# Hotel delivery robot

**Who and why**
- A rental firm leases robots to hotels, whose night staff can't leave the desk to carry towels, snacks and parcels.
- The robot drives itself along corridors and into lifts, and hands over orders from two closed compartments.
- Units change hotels often, meet luggage trolleys and are leant on.

**Goals**
- Two orders a trip, each locked away from the other guest: 10 kg and a box of 240 x 300 x 200 mm (W x D x H) in each compartment
- 1 m/s, and eight hours on a charge
- A compartment opens within 6 s and, when open, reaches no more than 50 mm into the corridor

**Size**
- At most 480 mm wide, 550 mm deep and 1,100 mm high; under 60 kg empty
- Turns on the spot in a lift 800 mm wide

**Surroundings**
- Carpet and stone, ramps of 1:12, lift sills of 10 mm and gaps of 30 mm
- Wiped wet daily; a litre spilt in a compartment stays there

**Safety**
- Emergency stop to IEC 60204-1
- Stops within 0.5 m from full speed, by the stop button or when power fails, and then stays put, on a ramp too
- No door presses a hand with more than 150 N
- Notices low luggage as well as people

**Service**
- One technician changes the battery in ten minutes, with hand tools and the robot standing
- Without power, staff can push it away and a technician can get an order out
- Uses the firm's charging docks: two sprung contacts on the centre line, 88 and 117 mm above the floor, 29.4 V, 8 A

**Making**
- 2,000 a year, at a middle price
- The maker assembles service machines by hand, with simple jigs and no automated line. Tooling must pay for itself at this volume.

The designer's answer:

## What the corridor asks

I take 48 kg empty and 20 kg of cargo: 68 kg, or 667 N.

- **Ramp:** 667 N x 0.083 = 55 N, plus about 13 N of rolling drag.
- **Stop:** from 1 m/s in 0.6 s takes 68/0.6 = 113 N and 0.3 m. Down a ramp it takes 168 N.
- **Crash:** a wall that stops the robot within 5 mm gives 1²/(2 x 0.005) = 100 m/s².
- **Guests:** a knee pushes a door with 100 N.
- **Energy:** 60 W on average for 8 h is 480 Wh.

## Choices that fix the layout

| Question | Loses | Why | Taken |
|---|---|---|---|
| Drive axle | 170 mm behind the middle | The far corner sweeps an 872 mm circle; the lift has 800 | In the middle: 572 mm |
| Six wheels on uneven floor | All fixed to the chassis | Front castors on a 10 mm sill lift the axle 5.6 mm, so the tyres lose the floor | Rockers |
| Doors | Hinged, or drawers | They reach some 300 mm into the corridor | Upright slides |
| Where doors park | Clear of the other opening | 288 mm more height makes 1,325 mm | Each in front of the other compartment |
| Lidar | On top | It looks over luggage | In a slot 195 to 228 mm above the floor |

The robot measures 420 x 493 x 1,037 mm, with the stop button on its top. Since each door covers the other compartment as it opens, only one opens at a time. The lower door runs 17 mm inside the upper.

## Keeping the tyres loaded

A die-cast rocker on each side carries a drive wheel and a front castor. Its pivot lies 74 mm ahead of the axle and 96 mm behind the castor. Driving forwards, the castors trail 20 mm behind their swivels. With the centre of mass over the axle, the rockers then carry 667 x 190/264 = 480 N, of which the tyres take 76/150, or 243 N. That load grows with the cargo, which a simple spring over each drive wheel wouldn't give.

The rocker swings from 5 degrees nose up to 7 nose down, until its window meets the pivot post. A chassis that merely hinged on the rockers could nod in a hard stop, so a 1.5 N/mm spring round a damper stands over each end.

| Axis | Needs | Has |
|---|---|---|
| Drive wheel, ramp | 68 N x 0.0825 m / 2 = 2.8 N m | 5 N m rated |
| Drive wheel, stop down a ramp | 168 x 0.0825 / 2 = 6.9 N m | 12 N m peak |
| Door | up to about 26 N of weight, plus friction | 50 N rated |

Hub motors drive directly, so no gearbox or chain needs care.

## Doors that lock themselves

Each door hangs on a steel yoke between two miniature profile rails. A worm gear motor drives one arm by a toothed belt. At 100 rpm and 60 mm of belt a turn, the door runs at 100 mm/s. It slows to 30 mm/s for the last 60 mm: 228/100 + 60/30 = 4.3 s.

The worm holds the door without current, so it is both brake and lock. At the current limit the belt pulls 0.65 N m / 9.55 mm = 68 N; a worm of 40% efficiency instead of 30% would make that 91 N. Soft edges on the sill and on the lower compartment's lip reverse the door at 15 N.

## A tower with nothing in front of the lidar

Two side frames carry shelves, rails, motors and covers. They stand on posts from the axle rearward, and the front of the tower overhangs the slot. The lidar sees about 250 degrees. Above it, a depth camera under a brow looks 53 degrees down and meets the floor about 0.7 m ahead, beyond the 0.3 m stop.

The price is paid in the deck under the posts. The middle tower posts stand over the drive wheels, 67 mm from the nearest chassis post, so the 3 mm lidar deck works in bending. Its stress in the crash above is to be worked out before release, and may ask for more posts.

## Pieces and processes

| Pieces | Material | Process | What it asks of the shape |
|---|---|---|---|
| Covers, doors, linings, grilles | ABS | Injection moulding | Draft, even walls, one main pull |
| Compartment liners | ABS | Injection moulding | A tapered box |
| Light bars | PC | Injection moulding | A channel open to the core |
| Belt clamps | PA6 | Injection moulding | Teeth along the pull |
| Floor plate, lidar and top decks, frames, shelves, seats, straps | S235, 2 and 3 mm | Laser and bend | Flat blanks, simple flanges |
| Tower deck | Aluminium 5052, 3 mm | Laser | Flat |
| Yokes | S235, 5 mm | Laser, rolled, drilled | Holes at the ends come after rolling |
| Rockers | Aluminium A380 | Die casting, then milling | Open pockets; only seats and bores machined |
| Chassis, battery and tower posts | 11SMnPb30 hexagon | Turning | Bar section kept |
| Pivot posts, axle caps, rail bars | Aluminium 6061 | Sawn and drilled | Bar sections |
| Charging contacts | Brass, nickel-plated | Laser and bend | A bridge |
| Battery bar, idler nut bars | S235, 3 and 5 mm | Laser | Flat strips |
| Rocker springs | Spring steel, 2 mm wire | Coiling | Closed ends |
| Circuit boards | FR4 | Etched and soldered | Flat, with holes for stand-offs |

Vacuum-formed covers would need cheaper tools, but every boss bonded on and every opening cut by hand. The front shell alone has 14 screw bosses and 122 grille holes, so at 2,000 a year I choose moulds.

Hub wheels, castors, dampers, rails, door drives, battery, lidar, camera, screen, computers and servo driver are bought.

## Power, stopping and leads

The battery holds 25.2 V x 25.6 Ah = 645 Wh. It lies on the floor plate, where its 4.2 kg helps to steady the robot. Two contacts at the dock's heights charge it, and a rear socket serves away from the dock.

The stop button stands on the top cover, 998 mm above the floor: in the rear skirt it would sit at 155 mm, and IEC 60204-1 asks for 600 or more. Its two channels run down the right trunk, so the robot can't drive with the tower unplugged. Either contact of the stop button tells the driver to brake; relays cut the drive power 0.8 s later. When the drive rail dies, a separate board shorts the motors through rectifiers. A release switch opens that short for pushing.

Two trunk cables climb the side frames, each with a plug, so the tower lifts off whole. Motor leads leave through the axles and have slack for the rockers. The skirts' leads lie in loops that let a skirt come 120 mm away before it is unplugged.

## Building and opening it

Rockers, posts and springs go on the floor plate, and the lidar deck closes the chassis. Boards, linings and collar follow, then battery, skirts, castors and wheels. The tower is built aside and set on; side panels and top come last.

For a new battery, a key slackens four screws of the front skirt, two under its edge and two through the lidar slot. The skirt comes forward, two screws free a bar, and the 100 mm pack slides out between two posts, 102 mm apart at their corners.

Without power, a suction cup lifts the screen off its magnets. A finger then winds either door by a knob on its motor.

## Check against the brief

| Target | Verdict |
|---|---|
| Size; turning in 800 mm | Met: 420 x 493 x 1,037 mm; 572 mm |
| Under 60 kg | 48 kg estimated; to be weighed |
| 10 kg in each compartment | To be tested |
| Orders locked apart | Provided for: a door each, held by its worm; to be tested |
| Box of 240 x 300 x 200 mm | Met: the tighter openings are 274 mm wide and 237 mm high; depth 358 mm |
| 1 m/s | Met: 116 rpm on a 165 mm tyre |
| Eight hours | 10.8 h at 60 W by calculation; to be tested |
| Opening time and reach | 4.3 s by calculation, to be timed; reach met, nothing stands out |
| 1:12 ramp, carpet and stone | Torque met on the ramp: 2.8 N m of 5; grip, and drag on carpet, to be tested |
| 10 mm sill, 30 mm gap | **Missed** from rest: it will probably stall on the sill; to be tested at speed. Turned along the gap, a 24 mm wide castor drops in |
| Wiped wet daily | To be tested; the door slots are open |
| A litre spilt | **Missed** up a 1:12 ramp: the 20 mm lip holds about 2 litres on the level, but there 0.5 x 20 x 304 x 290 mm, or 0.9; it must rise to about 25 mm. The cemented joint is to be tested |
| IEC 60204-1 | Height of the stop button met: 998 mm above the floor, where the standard asks for 600 or more; the yellow ground it wants round the button isn't drawn yet; the rest is to be tested |
| Stop in 0.5 m | 0.3 m braked, about 0.4 m without power, both on the level; to be tested. **Missed** down a ramp without power: it only slows to a creep, which the parking brakes must end. Braking there needs a grip of 168/243 = 0.7, so the tyres need more load |
| Stays put on a ramp, after the stop button or without power | **Missed:** shorted motors damp but don't hold; it creeps at an estimated 0.25 m/s |
| Door under 150 N | 68 to 91 N; to be measured |
| Low luggage | To be tested |
| Luggage trolleys, leaning guests | **Missed** at the top: it tips at about 71 N. The crash, and a knee's 100 N on a door, are still to be worked out |
| Ten-minute battery change | To be timed |
| Pushing, and reaching an order, without power | Provided for; to be tested |
| Firm's docks | Met: 88 and 117 mm |
| Middle price, tooling that pays for itself | Not costed; moulds are to be priced against vacuum forming |

Weak spots, all still open:

- **Sills from rest.** A 65 mm castor needs a push of 1.04 times its load to climb 10 mm. For the front pair that is 1.04 x 237 = 247 N, a grip of 1.0 at the tyres, so from rest it will probably stall. The rear pair carries 667 - 480 = 187 N and still needs 1.04 x 187/243 = 0.8. Rolling speed helps. Larger castors, wider than the gap, and pivots nearer the axle to unload both pairs, must cure the stall; their sizes are to be worked out against nodding in a stop or under a push.
- **Pushes at the top.** The empty robot tips at about 48 x 9.81 x 0.15/1.0 = 71 N at the screen. The rockers reach their stops earlier, at an estimated 50 N. A guest's 100 N would topple it: castors and drive wheels must stand further apart, with ballast between them, within the 57 mm of depth, 60 mm of width and 12 kg that the brief leaves. All of that gives only 60 x 9.81 x (0.15 + 0.057/2)/1.0 = 105 N, and less once the rockers let it nod, so fixed feet under both ends of the floor plate must catch it; their height is to be worked out for ramps and sills, and the push tested.
- **Door slots.** The slots for the yokes' arms are open, so the tower must be wiped and not sprayed. Even a wet cloth can send drops in, so brushes or lips over the slots are to be drawn and tried.
- **Parking.** With 12 kg of ballast the ramp pulls 80 x 9.81 x 0.083 = 65 N, so each drive wheel needs a spring-applied brake that holds at least 65 x 0.0825/2 = 2.7 N m without current. It cures the creep, at the cost of another release for staff to find; its room at the hub, and a release that works on a flat battery, are to be worked out.

## It still creeps, topples and stalls

The model that follows has no cure for these three yet, nor covered door slots or higher compartment lips. All hold up its release, the three most of all: two guard people, and a robot stalled on a sill blocks the lift.

design.py (build123d, millimetres) builds the pieces and their assembly, and ends with product, the parts list, where each made piece names the folder of its shop programs. Its other words: bodies: what moves as one, the first standing still; joins: how the copies of a body hold; joints: a tree, each at 0 in the pose drawn; stops: copies that meet at the end of a range; couples: gears, screws, belts and cables; followers: pushed along until they touch; rolls: how it runs on the floor; springs: their two ends; cables: drawn only; order: each copy with the way it comes from, and how far; show: about six seconds of the product at work; along: threaded on before the wire is fixed; carries: the load of its use; yearly: how many are made in a year; spec: the ratings, loads, sizes and flows of such a product; drives: what moves each axis; tools: tool points with their payload. Part 1 of 5:

FILE: design.py
"""Hotel delivery robot: a two-compartment cargo tower on a differential-drive base.

The origin lies on the floor under the middle of the drive axle; the front faces -y, the doors face +y.
Covers, decks, side frames and yokes are drawn from that origin, the other pieces from their own.
"""
import math
from functools import cache

from build123d import *


# ---- Outside ----
WALL, THIN_WALL, RIB = 3, 2.5, 1.6
SEAM = 0.5  # gap between two covers
DRAFT, EDGE_DRAFT = 1, 0.6
BLEND = 2.5  # on the rim of the sill
CORNER_X, CORNER_Y = 123, 160  # centres of the four corners in plan
TOWER_R, SKIRT_R, LOWER_DOOR_R = 82, 84, 65
TOWER_X, TOWER_Y, SKIRT_Y = CORNER_X + TOWER_R, CORNER_Y + TOWER_R, CORNER_Y + SKIRT_R
SKIRT_X, SKIRT_SEAM_Y = 210, -31  # the skirt is widest where its halves meet
SKIRT_Z, ARCH_H, ARCH_Y = 30, 6, 150
SLOT_Z, COLLAR_Z, TOWER_Z, TOP_Z, RIM_Z, CROWN_Z = 195, 228, 262, 913, 975, 1000
GRIP_Z, GRIP_TOP_Z, GRIP_Y, GRIP_DEPTH = 222, 247, 150, 36
SILL_SEAM_Z, SILL_Z = 270, 279
SILL_EDGE_W, SILL_EDGE_H, SILL_EDGE_SINK = 16, 7, 6  # the rim of the sill is a soft safety edge, in a rebate
FRONT_SEAM_Y, JAMB_Y = -163, 160
LIGHT_Z, LIGHT_H, LIGHT_X, LIGHT_END_Y, LIGHT_DEPTH, LIGHT_WALL = 154, 24, 80, 180, 9, 2
V_SLOPE, SHIELD_Z, SHIELD_RIDGE_Z, SHIELD_RISE = 0.54, 100, 160, 2.5
SCOOP_Z, SCOOP_X, SCOOP_TOP_X, SCOOP_DEPTH, SCOOP_KNEE_Z = 155, 42, 55, 10, 175
CONTACT_ZS, CONTACT_W, CONTACT_H, CONTACT_FRAME = (88, 117), 30, 17, (42, 66, 1)
STOP_Y, STOP_Z, STOP_BOSS_D, STOP_HOLE = -145, 998, 42, 22.3  # on the top cover: IEC 60204-1 asks for 600 or more above the floor
STOP_NOTCH = (3.2, 24.1)  # IEC 60947-5-1: keeps the button from turning
SOCKET_Z, SOCKET_ANGLE, SOCKET_W, SOCKET_H, SOCKET_SINK, SOCKET_BODY = 48, 38, 34, 16, 2, (20, 10, 14)
SIDE_SCREW_ZS, COUNTERSINK = (65, 210), 9
RANGER_Z, REAR_RANGER_Z, RANGER_ANGLE, RANGER_W, RANGER_H = 244, 200, 16, 48, 22
TRANSDUCER_D, TRANSDUCER_PITCH = 16, 26
RECESS_X, RECESS_TOP_Z, RECESS_DEPTH, RECESS_SIDE, BROW_Z, RECESS_END_Z, RECESS_R = 113, 925, 28, 9, 904, 270, 12
BROW_ANGLE = math.degrees(math.atan2(RECESS_TOP_Z - BROW_Z, RECESS_DEPTH))
LENS_XS, LENS_D = (-28, 2, 27), 12
SPEAKER_X, SPEAKER_Z, GRILLE_RINGS, GRILLE_PITCH, GRILLE_HOLE = 75, 752, 4, 5.3, 2.2
BUTTON_X, BUTTON_Z, BUTTON_HOLE = 85, 938, 12.2
HUMP_X, HUMP_SIDE_ANGLE, HUMP_REAR_Y, HUMP_FRONT_Y, HUMP_SLOPE = 141, 35, 192, -234, 5.9
SCREEN_Y, SCREEN_W, SCREEN_L, SCREEN_T, DISPLAY_W, DISPLAY_L = 40, 227, 146, 6, 217, 136
MAGNET_D, MAGNET_H, MAGNETS, GASKET = 12, 3, (160, 122), 4  # the screen's steel back lies on four magnets and a foam seal
UPPER_DOOR_Z, UPPER_DOOR_TOP_Z, UPPER_DOOR_SHOULDER_X = 572, 953, 180
LOWER_DOOR_Z, DOOR_EDGE_Y = 281, 162
DOOR_TRAVEL, DOOR_SLOT_W = 288, 7.5

# ---- Sheet, and holes for screws ----
SHEET, PLATE = 2, 3
CLEAR = {3: 3.4, 4: 4.5, 5: 5.5}  # ISO 273 medium
PITCH, MOUTH = {3: 0.5, 4: 0.7, 5: 0.8}, 0.3  # coarse threads, and the countersink of a tapped hole
BOSS_D, PILOT, TAPPING_CLEAR = 6.4, 2.4, 3.4  # for 2.9 mm thread-forming screws
NUT_HOLE, NUT_BODY, NUT_SHANK = {3: 4.2, 4: 5.4, 5: 6.4}, {3: (6.3, 1.5), 4: (7.9, 2), 5: (8.7, 2)}, 0.9  # self-clinching nuts
STANDOFF_D, STANDOFF_L = 4.2, 10  # self-clinching M3 stand-off
GROMMET_HOLE, SMALL_GROMMET_HOLE = 20, 12

# ---- Chassis ----
FLOOR_Z, LIDAR_DECK_Z, TOWER_DECK_Z, TOP_DECK_Z = 38, 183, 250, 912  # undersides
FLOOR_TOP, LIDAR_DECK_TOP, TOWER_DECK_TOP, TOP_DECK_TOP = FLOOR_Z + PLATE, LIDAR_DECK_Z + PLATE, TOWER_DECK_Z + PLATE, TOP_DECK_Z + SHEET
DECK_X, FLOOR_Y, LIDAR_DECK_Y, TOWER_DECK_X, TOWER_DECK_YS = 200.3, 237, 226, 198.7, (-198, 225)
POST_FLATS, POST_THREAD, POST_END_D = 12, 12, 11.6  # hexagon bar
BATTERY_W, BATTERY_L, BATTERY_H = 100, 290, 90  # it stands on the floor plate, and slides out forward between the castors
FUSE_CAP, FUSE_CAP_AT, BATTERY_PLUG, BATTERY_PLUG_AT = (28, 14), (-18, 62), (8, 16, 12), (38, 59)  # in its front end
PAD_L, PAD_T, PAD_SQUEEZE = 80, 6, 2  # foam under each strap and behind the bar
BATTERY_BAR_Y, BATTERY_BAR_Z, BATTERY_BAR_L, BATTERY_POST_X = PAD_SQUEEZE - PAD_T - BATTERY_L / 2, 75, 132, 58  # a bar across two posts presses it against two others
BATTERY_POSTS = [(sx * BATTERY_POST_X, BATTERY_BAR_Y + POST_FLATS / 2) for sx in (1, -1)]
CHASSIS_POSTS = [(sx * x, y) for x, y in ((186, 98), (186, -98), (42, (BATTERY_L + POST_FLATS) / 2), (130, 42)) for sx in (1, -1)]
FEET, FOOT_W = ((184, -168), (174, -8), (184, 120)), 50  # of a side frame: the last two stand on posts, and the first holds up the tower deck's front
TOWER_POSTS = [(sx * x, y) for x, y in ((112, 176), *FEET[1:]) for sx in (1, -1)]
# Screws of the skirts: a key slackens those of the front skirt under its edge and through the lidar slot, with the robot on its wheels
LOW_LUG, HIGH_LUG, LUG_W, LUG_L, LUG_DRAFT, KEY_WAY_D = {-1: (56, 230), 1: (28, 230)}, {-1: (95, 219), 1: (112, 219)}, 18, 8, 0.55, 9
LOW_LUGS, HIGH_LUGS = ([(sx * x, end * y) for end, (x, y) in lug.items() for sx in (1, -1)] for lug in (LOW_LUG, HIGH_LUG))
FRONT_LUGS, REAR_LUGS = HIGH_LUGS[:2], HIGH_LUGS[2:]
LIGHT_WIRE_X, RANGER_SEATS, RANGER_DEPTH = 98, (1.5, 4.3, 4.3), 19.6
CONTACT_SCREW_X, CONTACT_SEAT_Y, CONTACT_T = 30, -232, 1
STRAP_Y, STRAP_W, STRAP_FOOT, STRAP_SCREW_X = 76, 24, 20, 64
STRAP_H = BATTERY_H + PAD_T - PAD_SQUEEZE
LIDAR_Y, LIDAR_W, LIDAR_Z, LIDAR_NECK_Z, LIDAR_TOP_Z = -191, 60, 145, 204, 225
LIDAR_HOLES, LIDAR_HOLES_Z = (40, 12), 160
DRIVER_AT, DRIVER_SIZE, DRIVER_HOLES = (0, -86), (152, 97, 31), (143, 60)
COMPUTER_AT, COMPUTER_SIZE, COMPUTER_HOLES = (-64, 82), (100, 104, 34), (56, 116)
POWER_BOARD_AT, POWER_BOARD_SIZE, POWER_BOARD_HOLES = (56, 98), (130, 112), (120, 102)
BRAKE_BOARD_AT, BRAKE_BOARD_SIZE, BRAKE_BOARD_HOLES = (-145, 56), (56, 72), (46, 62)
FAN_AT, FAN_W, FAN_T, FAN_HOLES, FAN_BORE = (-152, 140), 40, 10, 32, 37.4
BOARD_T = 1.6
GROMMET_Y, GROMMET_XS = -6, (-40, 20, 60, 95, -95)
DECK_GROMMETS = [(x, GROMMET_Y) for x in GROMMET_XS]
SLOT_WELLS, GRIP_WELLS = [(-150, -70), (150, -70)], [(-76, 186), (76, 186)]
SWITCH_X, SWITCH_Z, SWITCH_HOLE = 186, 211, 20
RELEASE_AT = (-178, -55)  # the switch that frees the wheels for pushing, in the ceiling of the lidar slot
PORT_W, PORT_H, PORT_Y, PORT_DEPTH, PORT_SCREWS = 110, 24, 207, 18, [(-48, 182), (48, 182)]
COLLAR_BOSSES = [(sx * x, y) for x, y in ((120, -180), (150, 90)) for sx in (1, -1)]
COLLAR_WAY, COLLAR_WAY_D = (-10, 0), 18  # for the rangers' cables
HATCH_AT, HATCH_SIZE = (61, 95), (154, 132)  # through collar and tower deck, to plug in the power board
PLUG_SIZE, SKIRT_PLUGS, TRUNK_PLUG_Z = (26, 28, 13), ((-50, -192), (50, 204)), 500  # in-line plugs: under and on the lidar deck, and on the side frames
SKIRT_CLIP_XS, SKIRT_CLIP_Z = (-110, -72), 112  # they hold the charging socket's lead to the skirt, above the castor
TRUNK_X, TRUNK_Y, RISER_Y, RISER_TOP_Z, TRUNK_D, CLIP_ZS = 180, 30, -45, 940, 7, (400, 600, 800)

# ---- Drive wheels and castors ----
WHEEL_D, WHEEL_W, TRACK = 165, 45, 330
WHEEL_WELL, AXLE_WELL_X, AXLE_WELL_Y, LEAD_NOTCH_X, LEAD_NOTCH_W = (51, 170), 101, 28, 84, 12  # a wheel comes out downward with its axle and the bend of its lead
AXLE_Z, AXLE_D, AXLE_FLATS = WHEEL_D / 2, 17, 14
RIM_D, ROTOR_BORE, STATOR_D, STACK_L, STATOR_SLOTS, ROTOR_POLES = 136, 112, 111, 24, 27, 30
HUB_BEARING_D, HUB_BEARING_W, HUB_BEARING_ZS = 35, 10, (-19.5, 7)  # size 6003
CAP_T, CAP_W, CAP_L, CAP_SCREWS, CAP_GAP = 10, 30, 46, (18, 28), 0.3  # the cap bears on the axle alone, so its screws stand close beside it
CASTOR_X, CASTOR_Y, CASTOR_D, CASTOR_W, CASTOR_TRAIL = 120, 170, 65, 24, 20
CASTORS = [(sx * CASTOR_X, sy * CASTOR_Y) for sy in (-1, 1) for sx in (1, -1)]
REAR_CASTORS = CASTORS[2:]
CASTOR_H, CASTOR_PLATE, CASTOR_PLATE_T, CASTOR_HOLES, CASTOR_WELL_D = 90, 54, 4, 40, 112
SEAT_SPAN, SEAT_W, SEAT_FOOT, SEAT_CHAMFER, SEAT_ANGLE, SEAT_SCREWS = 114, 56, 26, 10, 36, (150, 20)
# A rocker on each side couples the drive wheel to the front castor: all six wheels stay down, and the tyres' load grows with the cargo
ROCKER_X, ROCKER_W, ROCKER_WALL, ROCKER_TAIL, ROCKER_SWING = CASTOR_X, 39, 5, 27, (-5, 7)  # the swing: nose up, nose down
ROCKER_NOSE_Z, ROCKER_PEAK_Z, ROCKER_TAIL_Z, CLAMP_BOSS, CAST_DRAFT, CORE_DRAFT = 102, 137, 106, (13, 12.8), 1.5, 3
SADDLE_Z, AXLE_SEAT = AXLE_Z - AXLE_FLATS / 2 + CAP_GAP, (36, 11, 1.5)
PIVOT_Y, PIVOT_Z, PIVOT_D, PIVOT_L, PIVOT_TIGHT, PIVOT_PLAY = -74, 120, 12, 40, 0.02, 0.2
PIVOTS = [(sx * ROCKER_X, PIVOT_Y) for sx in (1, -1)]
PIVOT_POST, DOWEL_D, DOWEL_L, DOWEL_Y, DOWEL_HOLE = (20, 30), 4, 10, 10, 4.1
DOWELS = [(x, y + way * DOWEL_Y) for x, y in PIVOTS for way in (1, -1)]
BUSH_D, BUSH_TIGHT, BUSH_L, BUSH_FLANGE_D, BUSH_FLANGE = 14, 0.05, 9, 20, 1
CHEEK_X, CHEEK_W = PIVOT_POST[0] / 2 + PIVOT_PLAY + BUSH_FLANGE, 21  # the milled faces on which the bushes' flanges lie
WINDOW_REAR, WINDOW_FRONT = (PIVOT_POST[1] / 2 / math.cos(a) + (PIVOT_Z - CASTOR_H) * abs(math.tan(a)) for a in map(math.radians, ROCKER_SWING))  # the window's ends meet the post, and end the swing
# Over each end of a rocker a spring stands round a damper. They keep the rear castors down in a stop of 3 m/s2, and give enough for a 12 mm sill
SPRING_YS, SPRING_D, SPRING_WIRE, SPRING_COILS, SPRING_FREE, SPRING_SEAT = (-CASTOR_Y, 0), 25, 2, 9, 104, (25.6, 1.5)
SPRINGS, SPRING_Z = [(sx * ROCKER_X, y) for sx in (1, -1) for y in SPRING_YS], CASTOR_H + ROCKER_WALL - SPRING_SEAT[1]
SPRING_L = LIDAR_DECK_Z - SPRING_Z
DAMPER_D, DAMPER_PITCH, DAMPER_L, DAMPER_HOLE, DAMPER_NUT = 14, 1.5, 78, 14.3, (17, 5)
DAMPER_STROKE, DAMPER_SET, DAMPER_ROD_D, DAMPER_CAP = 12, 2, 5, (12, 10)  # on a level floor each is pushed in by DAMPER_SET
DAMPER_Z = SPRING_Z + DAMPER_CAP[1] + DAMPER_STROKE - DAMPER_SET

# ---- Tower ----
FRAME_X, FRAME_FRONT_Y, FRAME_REAR_Y, FRAME_TOP_Z, FRAME_LEG = 164, -221, 155, 966, 32  # outer faces of the side frames
FRAME_WINDOW_YS, FRAME_WINDOW_ZS = ((-185, -90), (-25, 34), (80, 120)), ((320, 615), (680, 875))
SHELL_SCREW_X, SHELL_SCREW_ZS = 142, (320, 590, 860)
PANEL_WELL_YS, PANEL_WELL_Z, PANEL_PROP_Y, PANEL_PROP_ZS = (-120, 25), 930, -75, (450, 590, 730)
TONGUE_X, TONGUE_T, TONGUE_DEPTH = 201.2, 2, 14  # of the side panels
JAMB_X = TONGUE_X - TONGUE_T - SEAM
FACE_Y, FACE_X, FACE_WELL_X, FACE_WELL_ZS = 194, 162, 142, (612, 942)  # the door frame's raised face
SPRUE_Z, SPRUE_D = 590, 5  # the door frame is fed behind its middle rail
BIN_W, BIN_DEPTH, BIN_R = 294, 358, 20
BIN_LIP, BIN_FALL, BIN_SOCKET = 20, 1, (1.8, 8)  # each floor falls inward from a lip, which keeps the cargo out of the doors' way
BIN_TILT = DRAFT + BIN_FALL
LIP_EDGE_W, LIP_EDGE_H, LIP_EDGE_RISE, LIP_EDGE_LEG = 7, 10, 36, (2, 8)  # a soft safety edge lies on the lip that the lower door closes past
EDGE_LEAD_HOLE, SILL_LEAD_AT, LIP_LEAD_AT = 4, (194, 277), (-18, 50)  # the edges' leads pass the jamb and the lower liner
LOWER_BIN_Z, LOWER_BIN_H, UPPER_BIN_Z, UPPER_BIN_H = 288, 278, 648, 257
SHELF_Y, SHELF_L, SHELF_RIM, SHELF_SCREWS, SHELF_SCREW_DROP = -24, 300, 22, 220, 13
TOP_DECK_REAR_Y, TOP_DECK_RIM_YS, TOP_DECK_SCREW_YS, TOP_DECK_SCREW_Z = 130, (-170, 110), (-140, 25), 899
SPEAKER_Y, SPEAKER_HOLES = -209, 42
CAMERA_SIZE, CAMERA_SET_BACK, CAMERA_HOLES = (84, 20, 18), 4.5, 45
TOP_STANDOFFS, TOP_STANDOFF_H = [(sx * 98, SCREEN_Y + dy) for sx in (1, -1) for dy in (-52, 52)], 40
HEAD_BOARD_AT, HEAD_BOARD_SIZE, HEAD_BOARD_HOLES = (0, -90), (120, 90), (110, 80)
DOOR_BOARD_AT, DOOR_BOARD_SIZE, DOOR_BOARD_HOLES = (0, 60), (100, 70), (90, 60)
# Sockets from the middle of each board; those on its edge lie, the others stand
POWER_SOCKETS = {"battery": (44, -56), "drives": (2, -56), "dock": (-38, -56), "charger": (-24, 56), "driver bus": (-19, -51), "main switch": (60, -22), "trunk": (65, 2),
                 "front right light": (-60, -38), "front left light": (-60, -26), "left ranger": (-60, -13), "centre ranger": (-60, 1), "right ranger": (-60, 15), "computer": (-60, 29), "fan": (-60, 41),
                 "rear ranger": (-44, 51), "rear left light": (9, 51), "rear right light": (21, 51), "brake": (-48, -30)}
DOOR_SOCKETS = {"trunk": (20, -29), "stop": (0, -29), "screen computer": (-20, -29), "lower motor": (45, -5), "upper motor": (-45, -5),
                "lower shut": (-22, 30), "lower open": (-10, 30), "upper open": (22, 30), "upper shut": (10, 30), "lip edge": (-33, 30), "sill edge": (33, 30)}
BRAKE_SOCKETS = {"right motor": (10, -30), "left motor": (-10, -30), "release": (0, 13), "coil": (0, 32)}
RELEASE_WAY = tuple(a + b for a, b in zip(BRAKE_BOARD_AT, BRAKE_SOCKETS["release"]))
STANDING_SOCKET_H, LYING_SOCKET_H = 7, 4.5
AERIAL_X, AERIAL_Y = 182, -90

# ---- Door guides and drives ----
RAIL_L, RAIL_W, RAIL_H, RAIL_PITCH, RAIL_HOLES, RAIL_SEAT = 340, 12, 8, 25, 13, 3.5  # miniature size 12
RAIL_SCREWS = [k * 2 * RAIL_PITCH for k in range(-2, 3)]
CARRIAGE_L, CARRIAGE_W, CARRIAGE_H, CARRIAGE_HOLES = 45.4, 27, 13, 20
LOWER_RAIL_Y, UPPER_RAIL_Y, LOWER_ARM_Z, UPPER_ARM_Z, ARM_H = 138, 60, 570, 630, 54
YOKE_T, YOKE_WINDOW, YOKE_ROOM, VANE_L, VANE_H = 5, (140, 30), 5, 34, 84
UPRIGHT_X, UPRIGHT_ROOT, UPRIGHT_TIP, UPRIGHT_ZS = 100, 36, 16, (315, 915)  # two uprights on each yoke hold its door's far end
CARRIAGE_SINK = 6.8  # countersunk screws centre a yoke on its carriages
LEDGE_X, LEDGE_GAP, GUSSET_XS, GUSSET = 165, 3, (0, 28, 56, 84, 116), 1.9
LOWER_DOOR_TOP_Z, WEDGE_Z, WEDGE_DEPTH = 655, LOWER_ARM_Z + ARM_H / 2 + 2, 14  # the lower door's top lies behind the upper door
BAR_H, BAR_W, BAR_L = 15, 20, 404
LOWER_ARM_X, UPPER_ARM_X = FRAME_X + CARRIAGE_H, FRAME_X + BAR_H + CARRIAGE_H  # inner faces
LOWER_RAIL_Z, UPPER_RAIL_Z = LOWER_ARM_Z + DOOR_TRAVEL / 2, UPPER_ARM_Z - DOOR_TRAVEL / 2
BUFFER_D, BUFFER_H, BUFFER_SEAT = 12, 18, 14  # they stand beyond the rail's ends, and meet the yoke
BUFFER_AT, WIRE_HOLE_AT = (DOOR_TRAVEL + ARM_H + BUFFER_D) / 2, 232
# A vane passes 3 mm over each end switch, and reaches its coil 7 mm before the yoke meets its buffer
END_SWITCH_SIZE, END_SWITCH_AT, END_SWITCH_HOLES, END_SWITCH_TAIL, END_SWITCH_SEAT = (30.5, 18, 10), 195, 12, 6.5, 6
DOOR_FLOAT, INSERT_D, INSERT_L, INSERT_FLANGE = 4.2, 4, 4, (5.6, 0.5)  # a yoke's wide holes take up its door's shrinkage, and bear on the inserts' flanges
BELT_Y, BELT_X, BELT_W, BELT_LENGTH, PULLEY_TEETH, BELT_PITCH = 100, 170.5, 6, 1360, 30, 2  # GT2
BELT_LAND, BELT_BACK = 0.25, 0.38  # inside and outside the pitch line
PULLEY_R, PULLEY_HUB_X = PULLEY_TEETH * BELT_PITCH / (2 * math.pi), BELT_X + 11.5
BELT_SPAN = (BELT_LENGTH - PULLEY_TEETH * BELT_PITCH) / 2
MOTOR_Z, MOTOR_HOLES, MOTOR_HOLES_OFFSET, MOTOR_THREAD, MOTOR_SHAFT_D = 943, (48, 30), -11, 8, 8
IDLER_Z, NUT_BAR = MOTOR_Z - BELT_SPAN, (40, 12)
CLAMP_L, CLAMP_SCREWS, CLAMP_SCREW_OFFSET = 26, 16, -8

UP = (Align.CENTER, Align.CENTER, Align.MIN)
DOWN = (Align.CENTER, Align.CENTER, Align.MAX)
SIDES = (1, -1)  # right, left

# ======== Construction helpers ========

def rise(degrees):
    return math.tan(math.radians(degrees))


def facing(y, way, x=0, z=0):
    """An upright plane at y that looks along way * y; its own y is the height."""
    return Plane((x, y, z), (-way, 0, 0), (0, way, 0))


def sideways(x, way, y=0, z=0):
    """An upright plane at x that looks along way * x; its own y is the height."""
    return Plane((x, y, z), (0, way, 0), (way, 0, 0))


def level(z, way=1, x=0, y=0):
    return Plane((x, y, z), (1, 0, 0), (0, 0, way))


def grid(size, centre=(0, 0)):
    """The four corners of a hole pattern."""
    return [(centre[0] + i * size[0] / 2, centre[1] + j * size[1] / 2) for i in (-1, 1) for j in (-1, 1)]


def outline(points):
    """A closed outline; a third number rounds that corner."""
    flat = [p[:2] for p in points]
    turn = sum(a[0] * b[1] - b[0] * a[1] for a, b in zip(flat, flat[1:] + flat[:1]))
    with BuildSketch() as shape:
        Polygon(*(flat if turn > 0 else flat[::-1]), align=None)
        for x, y, radius in (p for p in points if len(p) > 2):
            fillet(shape.vertices().sort_by_distance((x, y, 0))[0], radius)
    return shape.sketch


def symmetric(points):
    """An outline from its right half."""
    return outline(list(points) + [(-p[0], *p[1:]) for p in points[::-1]])


def oblong(width, height, radius=0, at=(0, 0)):
    with BuildSketch() as shape:
        with Locations(at):
            if radius * 2 >= height:
                SlotOverall(width, height)
            elif radius:
                RectangleRounded(width, height, radius)
            else:
                Rectangle(width, height)
    return shape.sketch


def pad(plane, sketch, length, taper=0):
    """The sketch raised from the plane; a taper narrows it as it rises."""
    with BuildPart() as solid:
        with BuildSketch(plane):
            add(sketch)
        extrude(amount=length)
        if taper:
            draft([f for f in solid.faces() if abs(f.normal_at().dot(plane.z_dir)) < 0.5], plane, taper)
    return solid.part


def across(points, half=300):
    """A side outline (y, z) drawn through the robot's width."""
    return pad(sideways(-half, 1), outline(points), 2 * half)


def peg(plane, diameter, length, taper=0):
    """A round boss or hole from the plane; a taper widens it as it goes."""
    with BuildPart(plane) as solid:
        if taper:
            Cone(diameter / 2, diameter / 2 + length * rise(taper), length, align=UP)
        else:
            Cylinder(diameter / 2, length, align=UP)
    return solid.part


def spun(profile):
    """A round body from its section (r, z); a third number rounds that corner."""
    with BuildPart() as body:
        with BuildSketch(Plane.XZ):
            add(outline(profile))
        revolve(axis=Axis.Z)
    return body.part


def cuboid(xs, ys, zs):
    return Solid.make_box(abs(xs[1] - xs[0]), abs(ys[1] - ys[0]), abs(zs[1] - zs[0]), Plane((min(xs), min(ys), min(zs))))


def plan(radius):
    """The robot's plan, with corners of that radius about the four centres."""
    return oblong(2 * (CORNER_X + radius), 2 * (CORNER_Y + radius), radius)


def tower_body(radius, bottom, top, taper=0):
    return pad(level(bottom), plan(radius), top - bottom, taper)


def well(seat, depth):
    """Outside of a sunk screw seat; the plane lies on what it is screwed to and looks toward the cover."""
    return peg(seat, 14, depth, DRAFT)


def well_bore(seat, depth):
    return peg(seat.offset(THIN_WALL), 9.4, depth, DRAFT) + peg(seat.offset(-1), CLEAR[4], THIN_WALL + 2)


def bent(points, thickness):
    """The section of a bent sheet: it lies to the left of the line through the points, with inside radii of one thickness."""
    line = [Vector(p) for p in points]
    ways = [(b - a).normalized() for a, b in zip(line, line[1:])]
    near, far = [], []
    for point, before, after in zip(line, ways[:1] + ways, ways + ways[-1:]):
        left = Vector(-before.Y - after.Y, before.X + after.X)
        shifted = point + left * (thickness / (1 + before.dot(after)))
        turn = before.cross(after).Z
        radii = [(), ()] if abs(turn) < 1e-6 else [(2 * thickness,), (thickness,)][::1 if turn > 0 else -1]
        near.append((point.X, point.Y, *radii[0]))
        far.append((shifted.X, shifted.Y, *radii[1]))
    return outline(near + far[::-1])


def flange(edge, out, up, width, leg, thickness, angle=90):
    """A flange that bends toward up from the middle of a sheet's edge. edge lies on the face outside the bend; leg counts from the outer corner."""
    corner = 2 * thickness * rise(angle / 2)
    tip = (corner + leg * math.cos(math.radians(angle)), leg * math.sin(math.radians(angle)))
    plane = Plane(edge, out, Vector(out).cross(Vector(up)))
    return pad(plane.offset(-width / 2), bent([(-1, 0), (corner, 0), tip], thickness), width)


# ======== Covers of the base (end: -1 front, 1 rear) ========

def skirt_body(inset, end):
    """The smooth skirt from its seam to one end; its sides lean in for draft."""
    reach_x, reach_y = SKIRT_X - CORNER_X, CORNER_Y - end * SKIRT_SEAM_Y
    lean = math.acos(SKIRT_R / math.hypot(reach_x, reach_y)) - math.atan2(reach_y, reach_x)
    corner_x = SKIRT_X - inset / math.cos(lean) - math.tan(lean) * (SKIRT_Y - inset - end * SKIRT_SEAM_Y)
    open_x = SKIRT_X - inset / math.cos(lean) + 10 * math.tan(lean)
    half = [(open_x, SKIRT_SEAM_Y - 10 * end), (corner_x, end * (SKIRT_Y - inset), SKIRT_R - inset)]
    return pad(level(-10), symmetric(half), 280)


def light_band(end, grow):
    """The way of both light bars through the corners, wider toward the outside."""
    low, high, inner = LIGHT_Z - grow, LIGHT_Z + LIGHT_H + grow, LIGHT_X - 1.2 * grow
    bars = [outline([(s * (inner + V_SLOPE * (low - LIGHT_Z)), low), (s * 230, low), (s * 230, high), (s * (inner + V_SLOPE * (high - LIGHT_Z)), high)]) for s in SIDES]
    return [pad(facing(end * (SKIRT_Y + 6), -end), bar, SKIRT_Y + 6 - LIGHT_END_Y + grow, EDGE_DRAFT) for bar in bars]


def shield(inset, end):
    """The V-shaped boss between the light bars."""
    face = SKIRT_Y - inset
    half = [(LIGHT_X - 2 + V_SLOPE * (z - LIGHT_Z), z) for z in (SHIELD_Z - 20, SLOT_Z + 10)]
    ridge = [(face - 0.5, SHIELD_Z - 12), (face + SHIELD_RISE, SHIELD_RIDGE_Z), (face - 0.5, SLOT_Z + 4)]
    return pad(facing(end * (face - 1), end), symmetric(half), SHIELD_RISE + 2, 55) & across([(end * y, z) for y, z in ridge])


def scoop(inset):
    """The hollow under the lidar."""
    face, spread = SKIRT_Y - inset, (SCOOP_TOP_X - SCOOP_X) / (SLOT_Z - SCOOP_Z)
    half = [(SCOOP_X + 2 + inset / 2 + spread * (z - SCOOP_Z), z) for z in (SCOOP_Z - 30, SLOT_Z + 30)]
    side = [(-face - SCOOP_DEPTH / 2, SCOOP_Z - 14), (SCOOP_DEPTH - face, SCOOP_KNEE_Z, 12), (SCOOP_DEPTH - face, SLOT_Z + 20), (-face - SCOOP_DEPTH / 2, SLOT_Z + 20)]
    return pad(facing(-face - 6, 1), symmetric(half), SCOOP_DEPTH + 8, 30) & across(side)


def socket_plane():
    """The seat of the charging socket, in the left rear corner."""
    way = Vector(-math.sin(math.radians(SOCKET_ANGLE)), math.cos(math.radians(SOCKET_ANGLE)))
    return Plane(Vector(-CORNER_X, CORNER_Y, SOCKET_Z) + way * (SKIRT_R - SOCKET_SINK), (-way.Y, way.X, 0), way)


@cache
def skirt_skin(inset, end):
    """The skirt's outer surface, or with an inset the room inside it."""
    with BuildPart() as skin:
        add(skirt_body(inset, end))
        for band in light_band(end, inset):
            add(band - skirt_body(LIGHT_DEPTH + inset, end), mode=Mode.SUBTRACT)
        add(shield(inset, end))
        if end < 0:
            add(scoop(inset), mode=Mode.SUBTRACT)
            width, height, depth = CONTACT_FRAME
            frame = oblong(width + inset, height + inset, 6 + inset / 2, (0, sum(CONTACT_ZS) / 2))
            add(pad(facing(inset + depth - SKIRT_Y, -1), frame, 8, -10), mode=Mode.SUBTRACT)
        else:
            add(pad(socket_plane().offset(-inset), oblong(SOCKET_W + 10, SOCKET_H + 1 + inset), 10, -10), mode=Mode.SUBTRACT)
    return skin.part


def skirt_limits(end):
    """The skirt from the side: the shallow arch below, the slot or the grip groove above."""
    far, seam = SKIRT_Y + 10, end * SKIRT_SEAM_Y + SEAM / 2
    climb = lambda y: (SKIRT_Y - y) * rise(EDGE_DRAFT)
    low = [(far, SKIRT_Z + climb(far)), (ARCH_Y + 5, SKIRT_Z + climb(ARCH_Y + 5)), (ARCH_Y - 5, SKIRT_Z + ARCH_H), (seam, SKIRT_Z + ARCH_H + climb(seam) - climb(ARCH_Y - 5))]
    if end < 0:
        high = [(seam, SLOT_Z + climb(seam)), (far, SLOT_Z + climb(far))]
    else:
        step = COLLAR_Z - SEAM - climb(seam) + climb(GRIP_Y)
        high = [(seam, COLLAR_Z - SEAM), (GRIP_Y, step), (GRIP_Y + 3, GRIP_Z + climb(GRIP_Y + 3)), (far, GRIP_Z + climb(far))]
    return across([(end * y, z) for y, z in low + high])


def skirt_lugs(end):
    """Forked lugs under the floor plate, and on the lidar deck's front or under its rear."""
    lugs, lean = [], rise(LUG_DRAFT)
    for (x, y), seat, way in ((LOW_LUG[end], FLOOR_Z, -1), (HIGH_LUG[end], LIDAR_DECK_TOP if end < 0 else LIDAR_DECK_Z, -end)):
        tip, root, gap = y - LUG_L, SKIRT_Y - WALL / 2, CLEAR[4] / 2
        section = [(tip, (y + 3 - tip) * lean), (root, (y + 3 - root) * lean), (root, WALL + (root - y) * lean), (tip, WALL + (tip - y) * lean)]
        fork = [(LUG_W / 2, root), (LUG_W / 2 - 1, tip), (gap + 0.3, tip), (gap, y + gap, gap - 0.2)]
        for side in SIDES:
            shape = outline([(side * x + s * p[0], end * p[1], *p[2:]) for s in SIDES for p in fork[::s]])
            lugs.append(pad(level(seat - 5), shape, 10) & across([(end * u, seat + way * v) for u, v in section]))
    return lugs


def light_wire_holes(end):
    return [peg(facing(end * (SKIRT_Y - LIGHT_DEPTH - WALL - 1), end, s * LIGHT_WIRE_X, LIGHT_Z + LIGHT_H / 2), 6, WALL + 2) for s in SIDES]


@cache
def make_front_skirt():
    with BuildPart() as skirt:
        add(skirt_skin(0, -1))
        add(skirt_skin(WALL, -1), mode=Mode.SUBTRACT)
        add(skirt_limits(-1), mode=Mode.INTERSECT)
        add(skirt_lugs(-1))
        add(light_wire_holes(-1), mode=Mode.SUBTRACT)
        for z in CONTACT_ZS:
            add(pad(facing(1 - SKIRT_Y + WALL + 1, -1), oblong(CONTACT_W, CONTACT_H, 2, (0, z)), WALL + 2), mode=Mode.SUBTRACT)
            for side in SIDES:  # bosses for the contacts
                seat = facing(CONTACT_SEAT_Y, -1, side * CONTACT_SCREW_X, z)
                add(peg(seat, BOSS_D, SKIRT_Y + CONTACT_SEAT_Y - 1, DRAFT))
                add(peg(seat, PILOT, 9.5), mode=Mode.SUBTRACT)
    return skirt.part


def side_screw_seats():
    """On the rear skirt's sides, which have leant in a little at y = 0."""
    return [sideways(side * (SKIRT_X - 0.45), side, 0, z) for side in SIDES for z in SIDE_SCREW_ZS]


def side_screw_holes():
    bore, mouth = CLEAR[4] / 2, COUNTERSINK / 2
    return [seat.location * spun([(0, 1), (mouth + 1, 1), (bore, bore - mouth), (bore, -WALL - 2), (0, -WALL - 2)]) for seat in side_screw_seats()]


def socket_window():
    """Drawn along y, and wide enough for the socket to pass square to its seat."""
    middle, a = socket_plane().offset(-WALL / 2).origin, math.radians(SOCKET_ANGLE)
    size = (SOCKET_BODY[0] * math.cos(a) + WALL * math.sin(a) + 0.6, SOCKET_BODY[1] + 0.3)
    return pad(facing(middle.Y - 12, 1, middle.X, SOCKET_Z), oblong(*size), 24)


@cache
def make_rear_skirt(drilled=True):
    with BuildPart() as skirt:
        add(skirt_skin(0, 1))
        add(skirt_skin(WALL, 1), mode=Mode.SUBTRACT)
        add(skirt_limits(1), mode=Mode.INTERSECT)
        add(skirt_lugs(1))
        add(light_wire_holes(1), mode=Mode.SUBTRACT)
        add(pad(facing(SKIRT_Y + 3, -1, 0, REAR_RANGER_Z), oblong(RANGER_W, RANGER_H, RANGER_H), WALL + 4), mode=Mode.SUBTRACT)
        add(socket_window(), mode=Mode.SUBTRACT)
        if drilled:
            add(side_screw_holes(), mode=Mode.SUBTRACT)
    return skirt.part


def light_bar(side):
    """An opal channel that is bonded into the front skirt; turned round, it fits the rear."""
    k = 1 if side > 0 else 0
    low, high, inner = LIGHT_Z + WALL + 0.3, LIGHT_Z + LIGHT_H - WALL - 0.3, LIGHT_X + 3.2
    hollow = outline([(-side * x, z) for x, z in ((inner + V_SLOPE * (low - LIGHT_Z), low), (230, low), (230, high), (inner + V_SLOPE * (high - LIGHT_Z), high))])
    with BuildPart() as bar:
        add(light_band(-1, -0.15)[k] & skirt_body(0, -1))
        add(skirt_body(LIGHT_DEPTH, -1), mode=Mode.SUBTRACT)
        add(pad(facing(-SKIRT_Y, 1), hollow, SKIRT_Y - LIGHT_END_Y + 5, -EDGE_DRAFT) & skirt_body(LIGHT_WALL, -1), mode=Mode.SUBTRACT)
    return bar.part


def make_right_light_bar():
    return light_bar(1)


def make_left_light_bar():
    return light_bar(-1)


def slot_well_seats():
    return [level(LIDAR_DECK_TOP, 1, x, y) for x, y in SLOT_WELLS]


def switch_plane():
    """The main switch's seat, on the back wall of the lidar slot."""
    return Plane(facing(SKIRT_SEAM_Y + (SWITCH_Z - SLOT_Z) * rise(EDGE_DRAFT), -1, SWITCH_X, SWITCH_Z).location * Rot(-EDGE_DRAFT, 0, 0))


def lidar_opening():
    return pad(level(LIDAR_DECK_TOP), oblong(LIDAR_W + 2, LIDAR_W + 2, 7, (0, LIDAR_Y)), 12)


@cache
def make_slot_floor():
    under, back = SLOT_Z - THIN_WALL, SKIRT_SEAM_Y + THIN_WALL
    with BuildPart() as floor:
        add(skirt_body(WALL + SEAM, -1) & cuboid((-220, 220), (-250, back), (under, SLOT_Z)))
        add(Pos(0, 0, -4) * scoop(WALL + SEAM), mode=Mode.SUBTRACT)
        add(pad(level(SLOT_Z), oblong(2 * (SKIRT_X - WALL - 2 * SEAM), THIN_WALL, 0, (0, SKIRT_SEAM_Y + THIN_WALL / 2)), COLLAR_Z - SEAM - SLOT_Z, EDGE_DRAFT))
        for side in SIDES:  # ribs that stand on the lidar deck
            for x, length, y in ((46, 170, -125), (105, 150, -125), (180, 110, -125)):
                add(pad(level(under, -1, side * x, y), oblong(RIB, length), under - LIDAR_DECK_TOP, DRAFT))
        for seat in slot_well_seats():
            add(well(seat, under - LIDAR_DECK_TOP + 1))
            add(well_bore(seat, 10), mode=Mode.SUBTRACT)
        add(lidar_opening(), mode=Mode.SUBTRACT)
        add([peg(level(under, 1, x, y), KEY_WAY_D, THIN_WALL) for x, y in FRONT_LUGS], mode=Mode.SUBTRACT)
        add(peg(switch_plane().offset(-4), SWITCH_HOLE, 5), mode=Mode.SUBTRACT)
    return floor.part


def grip_well_seats():
    return [level(LIDAR_DECK_TOP, 1, x, y) for x, y in GRIP_WELLS]


@cache
def make_grip_lining():
    under, wall_r, height = GRIP_Z - THIN_WALL, SKIRT_R - GRIP_DEPTH, GRIP_TOP_Z - SEAM - GRIP_Z
    with BuildPart() as lining:
        add(skirt_body(WALL + SEAM, 1) & cuboid((-220, 220), (0, 250), (under, GRIP_Z)))
        add(tower_body(wall_r, GRIP_Z, GRIP_Z + height, EDGE_DRAFT))
        add(pad(level(under - 1), plan(wall_r - THIN_WALL - 0.2), height + 5, -EDGE_DRAFT), mode=Mode.SUBTRACT)
        add(across([(-250, 0), (GRIP_Y + 1, 0), (GRIP_Y + 1, under), (GRIP_Y + 2, GRIP_TOP_Z), (-250, GRIP_TOP_Z)]), mode=Mode.SUBTRACT)
        add(pad(facing(0, 1), symmetric([(PORT_W / 2, GRIP_Z), (PORT_W / 2 + 0.5, GRIP_TOP_Z)]), 230), mode=Mode.SUBTRACT)  # notch for the service ports
        add(pad(level(under), oblong(2 * GRIP_WELLS[1][0] + 26, 34, 8, (0, CORNER_Y + wall_r - 18)), THIN_WALL))  # shelf behind the wall
        for x, y in PORT_SCREWS:
            add(peg(level(under - 6, 1, x, y), BOSS_D, 6, DRAFT))
            add(peg(level(under - 6, 1, x, y), PILOT, 10), mode=Mode.SUBTRACT)
        for seat in grip_well_seats():
            add(well(seat, under - LIDAR_DECK_TOP + 1))
            add(well_bore(seat, 36), mode=Mode.SUBTRACT)
    return lining.part


def ranger_planes():
    """Where the three front rangers look out of the collar."""
    return [Plane(Location((side * CORNER_X, -CORNER_Y, RANGER_Z), (0, 0, side * RANGER_ANGLE)) * Location((0, -TOWER_R, 0), (90 + EDGE_DRAFT, 0, 0))) for side in (0, 1, -1)]


def ranger_window(plane, play=0):
    """An oval window, drawn straight along y."""
    middle = plane.offset(-5).origin
    return pad(facing(middle.Y + 12, -1, middle.X, RANGER_Z), oblong(RANGER_W * -plane.z_dir.Y + abs(plane.z_dir.X) * 3 - 2 * play, RANGER_H - 2 * play, RANGER_H), 60)


@cache
def collar_sides(inset):
    return pad(level(TOWER_Z + 40, -1), plan(TOWER_R - inset + 40 * rise(EDGE_DRAFT)), 120, EDGE_DRAFT)


@cache
def collar_body(inset):
    """The collar is a tray: its floor is the ceiling of the lidar slot, and steps up over the grip groove."""
    top = SILL_SEAM_Z + 10
    under = [(-260, COLLAR_Z + inset), (GRIP_Y - inset - 0.5, COLLAR_Z + inset), (GRIP_Y - inset, GRIP_TOP_Z + inset), (260, GRIP_TOP_Z + inset), (260, top), (-260, top)]
    return collar_sides(inset) & across(under)


@cache
def make_collar():
    with BuildPart() as collar:
        add(collar_body(0))
        add(collar_body(THIN_WALL), mode=Mode.SUBTRACT)
        add(across([(-260, TOWER_Z), (JAMB_Y + SEAM, TOWER_Z), (JAMB_Y + 2 * SEAM, SILL_SEAM_Z), (260, SILL_SEAM_Z), (260, 300), (-260, 300)]), mode=Mode.SUBTRACT)
        for x, y in COLLAR_BOSSES:
            add(peg(level(TOWER_DECK_Z, -1, x, y), BOSS_D, TOWER_DECK_Z - COLLAR_Z - 1, EDGE_DRAFT))
            add(peg(level(TOWER_DECK_Z, -1, x, y), PILOT, 11.5), mode=Mode.SUBTRACT)
        with BuildSketch(level(COLLAR_Z - 1)):  # ways for the posts, the cables and a screwdriver, and the release switch's hole
            with Locations(*TOWER_POSTS, (TRUNK_X, TRUNK_Y), (-TRUNK_X, TRUNK_Y), COLLAR_WAY):
                Circle(COLLAR_WAY_D / 2)
            with Locations(*FRONT_LUGS):
                Circle(KEY_WAY_D / 2)
            with Locations(RELEASE_AT, RELEASE_WAY):
                Circle(SWITCH_HOLE / 2)
        extrude(amount=TOWER_DECK_Z - COLLAR_Z + 1, mode=Mode.SUBTRACT)
        add(pad(level(TOWER_DECK_Z, -1, *HATCH_AT), oblong(*HATCH_SIZE, 6), TOWER_DECK_Z - COLLAR_Z + 1, DRAFT), mode=Mode.SUBTRACT)
        add([ranger_window(plane) for plane in ranger_planes()], mode=Mode.SUBTRACT)
    return collar.part


def transducer_sockets(k):
    return [peg(level(-RANGER_SEATS[k], -1, side * TRANSDUCER_PITCH / 2), TRANSDUCER_D + 0.1, 10, EDGE_DRAFT) for side in SIDES]


def ranger_grille(k):
    """An oval plug with a rim behind the collar's wall, and a perforated socket for each transducer."""
    plane, seat = ranger_planes()[k], RANGER_SEATS[k]
    home = plane.location.inverse()
    with BuildPart() as grille:
        add(pad(level(2, -1), oblong(RANGER_W - 0.3, RANGER_H - 0.3, RANGER_H), 12) & (home * ranger_window(plane, 0.1)) & (home * collar_sides(0)))
        add(pad(level(2, -1), oblong(RANGER_W + 4, RANGER_H + 3, RANGER_H + 3), 12) & (home * collar_sides(THIN_WALL)))
        add(home * collar_sides(THIN_WALL + 1.5), mode=Mode.SUBTRACT)
        for side in SIDES:
            add(peg(level(-seat - 5, 1, side * TRANSDUCER_PITCH / 2), TRANSDUCER_D + 3, seat + 5, DRAFT) & (home * collar_sides(1)))
        add(transducer_sockets(k), mode=Mode.SUBTRACT)
        with BuildSketch(level(2, -1)):
            with GridLocations(TRANSDUCER_PITCH, 0, 2, 1):
                for ring in range(3):
                    with PolarLocations(3.1 * ring, max(6 * ring, 1)):
                        Circle(0.8)
        extrude(amount=10, mode=Mode.SUBTRACT)
    return grille.part


def make_centre_grille():
    return ranger_grille(0)


def make_corner_grille():
    return ranger_grille(1)


# ======== Covers of the tower ========

def recess(inset):
    """The long hollow in the front: deepest under the camera brow, running out at the foot."""
    slope_x, slope_z, out = RECESS_SIDE / RECESS_DEPTH, (RECESS_TOP_Z - BROW_Z) / RECESS_DEPTH, 8
    half, top = RECESS_X + inset * math.hypot(1, slope_x), RECESS_TOP_Z + inset * math.hypot(1, slope_z)
    run_out = (BROW_Z - RECESS_END_Z) / RECESS_DEPTH
    depth = (top - RECESS_END_Z + inset * run_out) / (run_out + slope_z)
    side = [(-TOWER_Y - out, top + out * slope_z), (depth - TOWER_Y, top - depth * slope_z), (-TOWER_Y - out, RECESS_END_Z - (out + inset) * run_out)]
    with BuildPart() as hollow:
        add(across(side))
        add(pad(level(-100), symmetric([(half + 20 * slope_x, -TOWER_Y - 20), (half - 40 * slope_x, 40 - TOWER_Y)]), 1200), mode=Mode.INTERSECT)
        fillet([e for e in hollow.edges() if e.center().Z > BROW_Z and abs(e.center().X) > 1 and e.center().Y > 1 - TOWER_Y - out], RECESS_R + inset)
        floor = max((f for f in hollow.faces() if f.normal_at().Y > 0.99), key=lambda f: f.area)
        fillet([e for e in floor.edges() if e.center().Y > 1 - TOWER_Y - out], 3 + inset)
    return hollow.part


@cache
def front_body(inset):
    return tower_body(TOWER_R - inset, TOWER_Z - 40, RIM_Z) - recess(inset)


def brow_plane():
    """The middle of the sloping brow; it looks down at the floor ahead."""
    a = math.radians(BROW_ANGLE)
    return Plane((0, RECESS_DEPTH / 2 - TOWER_Y, (RECESS_TOP_Z + BROW_Z) / 2), (1, 0, 0), (0, -math.sin(a), -math.cos(a)))


def lens_holes():
    return [peg(Plane(brow_plane().location * Pos(x, 0, -WALL - 1)), LENS_D, WALL + 2) for x in LENS_XS]


def brow_tongue(grow):
    """The right half of the outline by which the front shell rises into the top cover."""
    x, z = RECESS_X + 2 + grow, RECESS_TOP_Z + 2.5 + grow
    return [(x + 1, TOP_Z - SEAM), (x, z, RECESS_R + 2 + grow)]

def make_front_shell(lenses=True):
    limits = [(230, TOWER_Z + SEAM - 0.4), (230, TOP_Z - SEAM + 0.4), *[(x, z + 0.4 * (k == 0), *r) for k, (x, z, *r) in enumerate(brow_tongue(0))]]
    with BuildPart() as shell:
        add(front_body(0))
        add(front_body(WALL), mode=Mode.SUBTRACT)
        add(pad(facing(-TOWER_Y - 1, 1), symmetric(limits), TOWER_Y + 1 + FRONT_SEAM_Y - SEAM / 2, EDGE_DRAFT), mode=Mode.INTERSECT)
        inside = []
        for side in SIDES:  # screw bosses and speaker seats
            inside += [peg(facing(FRAME_FRONT_Y, -1, side * SHELL_SCREW_X, z), BOSS_D, 22, EDGE_DRAFT) for z in SHELL_SCREW_ZS]
            seat = facing(SPEAKER_Y, -1, side * SPEAKER_X, SPEAKER_Z)
            inside += [peg(seat, 52, 12, EDGE_DRAFT) - peg(seat, 48.4, 12, -EDGE_DRAFT)]
            inside += [peg(facing(SPEAKER_Y, -1, x, z), BOSS_D + 2, 12, EDGE_DRAFT) for x, z in grid((SPEAKER_HOLES, SPEAKER_HOLES), (side * SPEAKER_X, SPEAKER_Z))]
        add([feature & front_body(WALL / 2) for feature in inside])
        pilots = [peg(facing(FRAME_FRONT_Y, -1, side * SHELL_SCREW_X, z), PILOT + 0.1, 16, -EDGE_DRAFT) for side in SIDES for z in SHELL_SCREW_ZS]
        pilots += [peg(facing(SPEAKER_Y, -1, x, z), PILOT, 9.3) for side in SIDES for x, z in grid((SPEAKER_HOLES, SPEAKER_HOLES), (side * SPEAKER_X, SPEAKER_Z))]
        add(pilots, mode=Mode.SUBTRACT)
        with BuildSketch(facing(SPEAKER_Y - 2, -1, 0, SPEAKER_Z)):
            with GridLocations(2 * SPEAKER_X, 0, 2, 1):
                for ring in range(GRILLE_RINGS + 1):
                    with PolarLocations(GRILLE_PITCH * ring, max(6 * ring, 1)):
                        Circle(GRILLE_HOLE / 2)
        extrude(amount=12, mode=Mode.SUBTRACT)
        if lenses:
            add(lens_holes(), mode=Mode.SUBTRACT)
    return shell.part


def panel_well_seats(side):
    return [sideways(side * FRAME_X, side, y, PANEL_WELL_Z) for y in PANEL_WELL_YS]


def panel_room(side):
    """The hollow behind a side panel."""
    ys, zs, start = (FRONT_SEAM_Y + 2.2, JAMB_Y - 2), (TOWER_Z + SEAM + 2, TOP_Z - SEAM - 2), TONGUE_X - TONGUE_T - 1
    return pad(sideways(side * start, side), outline([(side * y, z) for y, z in ((ys[0], zs[0]), (ys[1], zs[0]), (ys[1], zs[1]), (ys[0], zs[1]))]), TOWER_X - WALL - start, 3)


def side_panel(side):
    """A flat panel whose tongues lie behind the front shell and the top cover, and between the collar and the tower deck."""
    front, low, high, inner = FRONT_SEAM_Y + SEAM / 2, TOWER_Z + SEAM / 2, TOP_Z - SEAM, TONGUE_X - TONGUE_T
    face = [(front, low), (JAMB_Y, low), (JAMB_Y, high), (front, high)]
    tongues = [(front - 6, low + 12), (front + 8, low - TONGUE_DEPTH), (JAMB_Y - 18, low - TONGUE_DEPTH), (JAMB_Y - 6, low), (JAMB_Y, low), (JAMB_Y, high), (JAMB_Y - 6, high), (JAMB_Y - 16, high + 30, 8), (front + 8, high + 30, 8), (front - 6, high - 12)]
    turned = lambda points: outline([(side * p[0], *p[1:]) for p in points])
    with BuildPart() as panel:
        add(pad(sideways(side * TONGUE_X, side), turned(face), TOWER_X - TONGUE_X, DRAFT))
        add(pad(sideways(side * inner, side), turned(tongues), TONGUE_T))
        add(panel_room(side), mode=Mode.SUBTRACT)
        behind = sideways(side * (TOWER_X - WALL), -side)
        for y in (-110, -30, 30):  # ribs
            add(pad(behind, oblong(RIB, high - low - 30, 0, (-side * y, (low + high) / 2)), 8, EDGE_DRAFT))
        for z in (380, 520, 660, 800):
            add(pad(behind, oblong(170, RIB, 0, (side * 55, z)), 6, EDGE_DRAFT))
        for z in PANEL_PROP_ZS:  # hollow props that pass a push on to the side frame
            tip = sideways(side * (FRAME_X + SEAM), side, PANEL_PROP_Y, z)
            add(peg(tip, 12, TOWER_X - WALL - FRAME_X - SEAM, EDGE_DRAFT) - peg(tip, 9.4, TOWER_X, -EDGE_DRAFT))
        for seat in panel_well_seats(side):
            add(well(seat, inner - FRAME_X + 1))
            add(well_bore(seat, 40), mode=Mode.SUBTRACT)
    return panel.part


def make_right_side_panel():
    return side_panel(1)


def make_left_side_panel():
    return side_panel(-1)


def screen_plane():
    """The middle of the screen, on the slope of the hump."""
    return Plane(Location((0, SCREEN_Y, RIM_Z + (HUMP_REAR_Y - SCREEN_Y) * rise(HUMP_SLOPE)), (-HUMP_SLOPE, 0, 0)))


def hump(inset):
    """The swell in the top: a flat slope toward the doors, a long arc toward the front."""
    a, knee_y = math.radians(HUMP_SLOPE), SCREEN_Y - SCREEN_L / 2 - 6
    slope = lambda y: (y, RIM_Z + (HUMP_REAR_Y - y) * math.tan(a) - inset / math.cos(a))
    nose, foot = (HUMP_FRONT_Y + inset, RIM_Z - 1 - inset), RIM_Z - 25
    half = lambda z: HUMP_X - inset * rise(45 - HUMP_SIDE_ANGLE / 2) - (z - RIM_Z + inset) * rise(HUMP_SIDE_ANGLE)
    with BuildPart() as swell:
        with BuildSketch(sideways(-200, 1)):
            with BuildLine():
                Polyline(nose, (nose[0], foot), (HUMP_REAR_Y + 20, foot), slope(HUMP_REAR_Y + 20), slope(knee_y))
                crest = JernArc(slope(knee_y), (-math.cos(a), math.sin(a)), 200 - inset, HUMP_SLOPE)
                TangentArc(crest @ 1, nose, tangent=(-1, 0))
            make_face()
        extrude(amount=400, dir=(1, 0, 0))
        add(pad(facing(-260, 1), symmetric([(half(z), z) for z in (foot - 1, CROWN_Z + 10)]), 520), mode=Mode.INTERSECT)
        fillet([e for e in swell.edges() if abs(e.center().X) > 50 and min(v.Z for v in e.vertices()) > foot + 1], 10 - inset)
    return swell.part


def screen_pocket(inset):
    floor = screen_plane().offset(-SCREEN_T - MAGNET_H - inset)
    size = (SCREEN_W + 1 + 2 * inset, SCREEN_L + 1.6 + 2 * inset)
    return pad(level(RIM_Z - 20, 1, 0, SCREEN_Y - 0.4), oblong(*size, 3 + inset), 60, -EDGE_DRAFT) & pad(floor, oblong(400, 400), 60)


@cache
def top_body(inset):
    with BuildPart() as top:
        add(tower_body(TOWER_R - inset + 20 * rise(EDGE_DRAFT), TOP_Z - 20, RIM_Z - inset, EDGE_DRAFT))
        fillet(top.faces().sort_by(Axis.Z)[-1].edges(), 4 - inset)
        add(hump(inset))
        add(peg(level(STOP_Z - inset, -1, 0, STOP_Y), STOP_BOSS_D - 2 * inset, 20, DRAFT))  # a level seat for the stop button
        add(screen_pocket(inset), mode=Mode.SUBTRACT)
    return top.part


def top_well_seats():
    return [level(TOP_DECK_TOP + TOP_STANDOFF_H, 1, x, y) for x, y in TOP_STANDOFFS]


def screen_opening():
    return pad(level(RIM_Z - 20, 1, 0, SCREEN_Y), oblong(160, 100, 8), 60)


def button_plane():
    return Plane(facing((BUTTON_Z - TOP_Z) * rise(EDGE_DRAFT) - TOWER_Y, -1, BUTTON_X, BUTTON_Z).location * Rot(-EDGE_DRAFT, 0, 0))


def door_top(grow):
    """The right half of the upper door's top edge, with its sloping shoulder."""
    drop = (UPPER_DOOR_TOP_Z - TOP_Z) / (TOWER_X - UPPER_DOOR_SHOULDER_X)
    return [(TOWER_X + 10 + grow, TOP_Z - 10 * drop), (UPPER_DOOR_SHOULDER_X + grow, UPPER_DOOR_TOP_Z + grow, 16)]


@cache
def make_top_cover():
    with BuildPart() as cover:
        add(top_body(0))
        add(top_body(WALL), mode=Mode.SUBTRACT)
        split(bisect_by=level(TOP_Z), keep=Keep.TOP)
        add(pad(facing(-TOWER_Y - 1, 1), symmetric(brow_tongue(SEAM)), WALL + 3), mode=Mode.SUBTRACT)
        add(pad(facing(DOOR_EDGE_Y - 1.5, 1), symmetric(door_top(1.2)), 90), mode=Mode.SUBTRACT)
        for seat in top_well_seats():  # hidden under the screen
            add(well(seat, 50) & top_body(WALL / 2))
            add(well_bore(seat, 50), mode=Mode.SUBTRACT)
        add(screen_opening(), mode=Mode.SUBTRACT)
        add(peg(button_plane().offset(-WALL - 1), BUTTON_HOLE, WALL + 2), mode=Mode.SUBTRACT)
        add(peg(level(STOP_Z + 1, -1, 0, STOP_Y), STOP_HOLE, WALL + 2), mode=Mode.SUBTRACT)
        add(pad(level(STOP_Z + 1, -1, 0, STOP_Y + (STOP_NOTCH[1] - STOP_HOLE) / 2), oblong(*STOP_NOTCH), WALL + 2), mode=Mode.SUBTRACT)
    return cover.part


def yoke_back(radius):
    """The y of a yoke's outer face, behind a door with corners of that radius."""
    return CORNER_Y + radius - WALL - YOKE_ROOM


def door_rows(lower):
    """Heights of a door's screws: on the strap of its yoke, and at the tips of the uprights."""
    return (LOWER_ARM_Z, UPRIGHT_ZS[0]) if lower else (UPPER_ARM_Z, UPRIGHT_ZS[1])


def door_bosses(lower):
    """Where a door is screwed to its yoke."""
    return [facing(yoke_back(LOWER_DOOR_R if lower else TOWER_R), 1, side * UPRIGHT_X, z) for side in SIDES for z in door_rows(lower)]
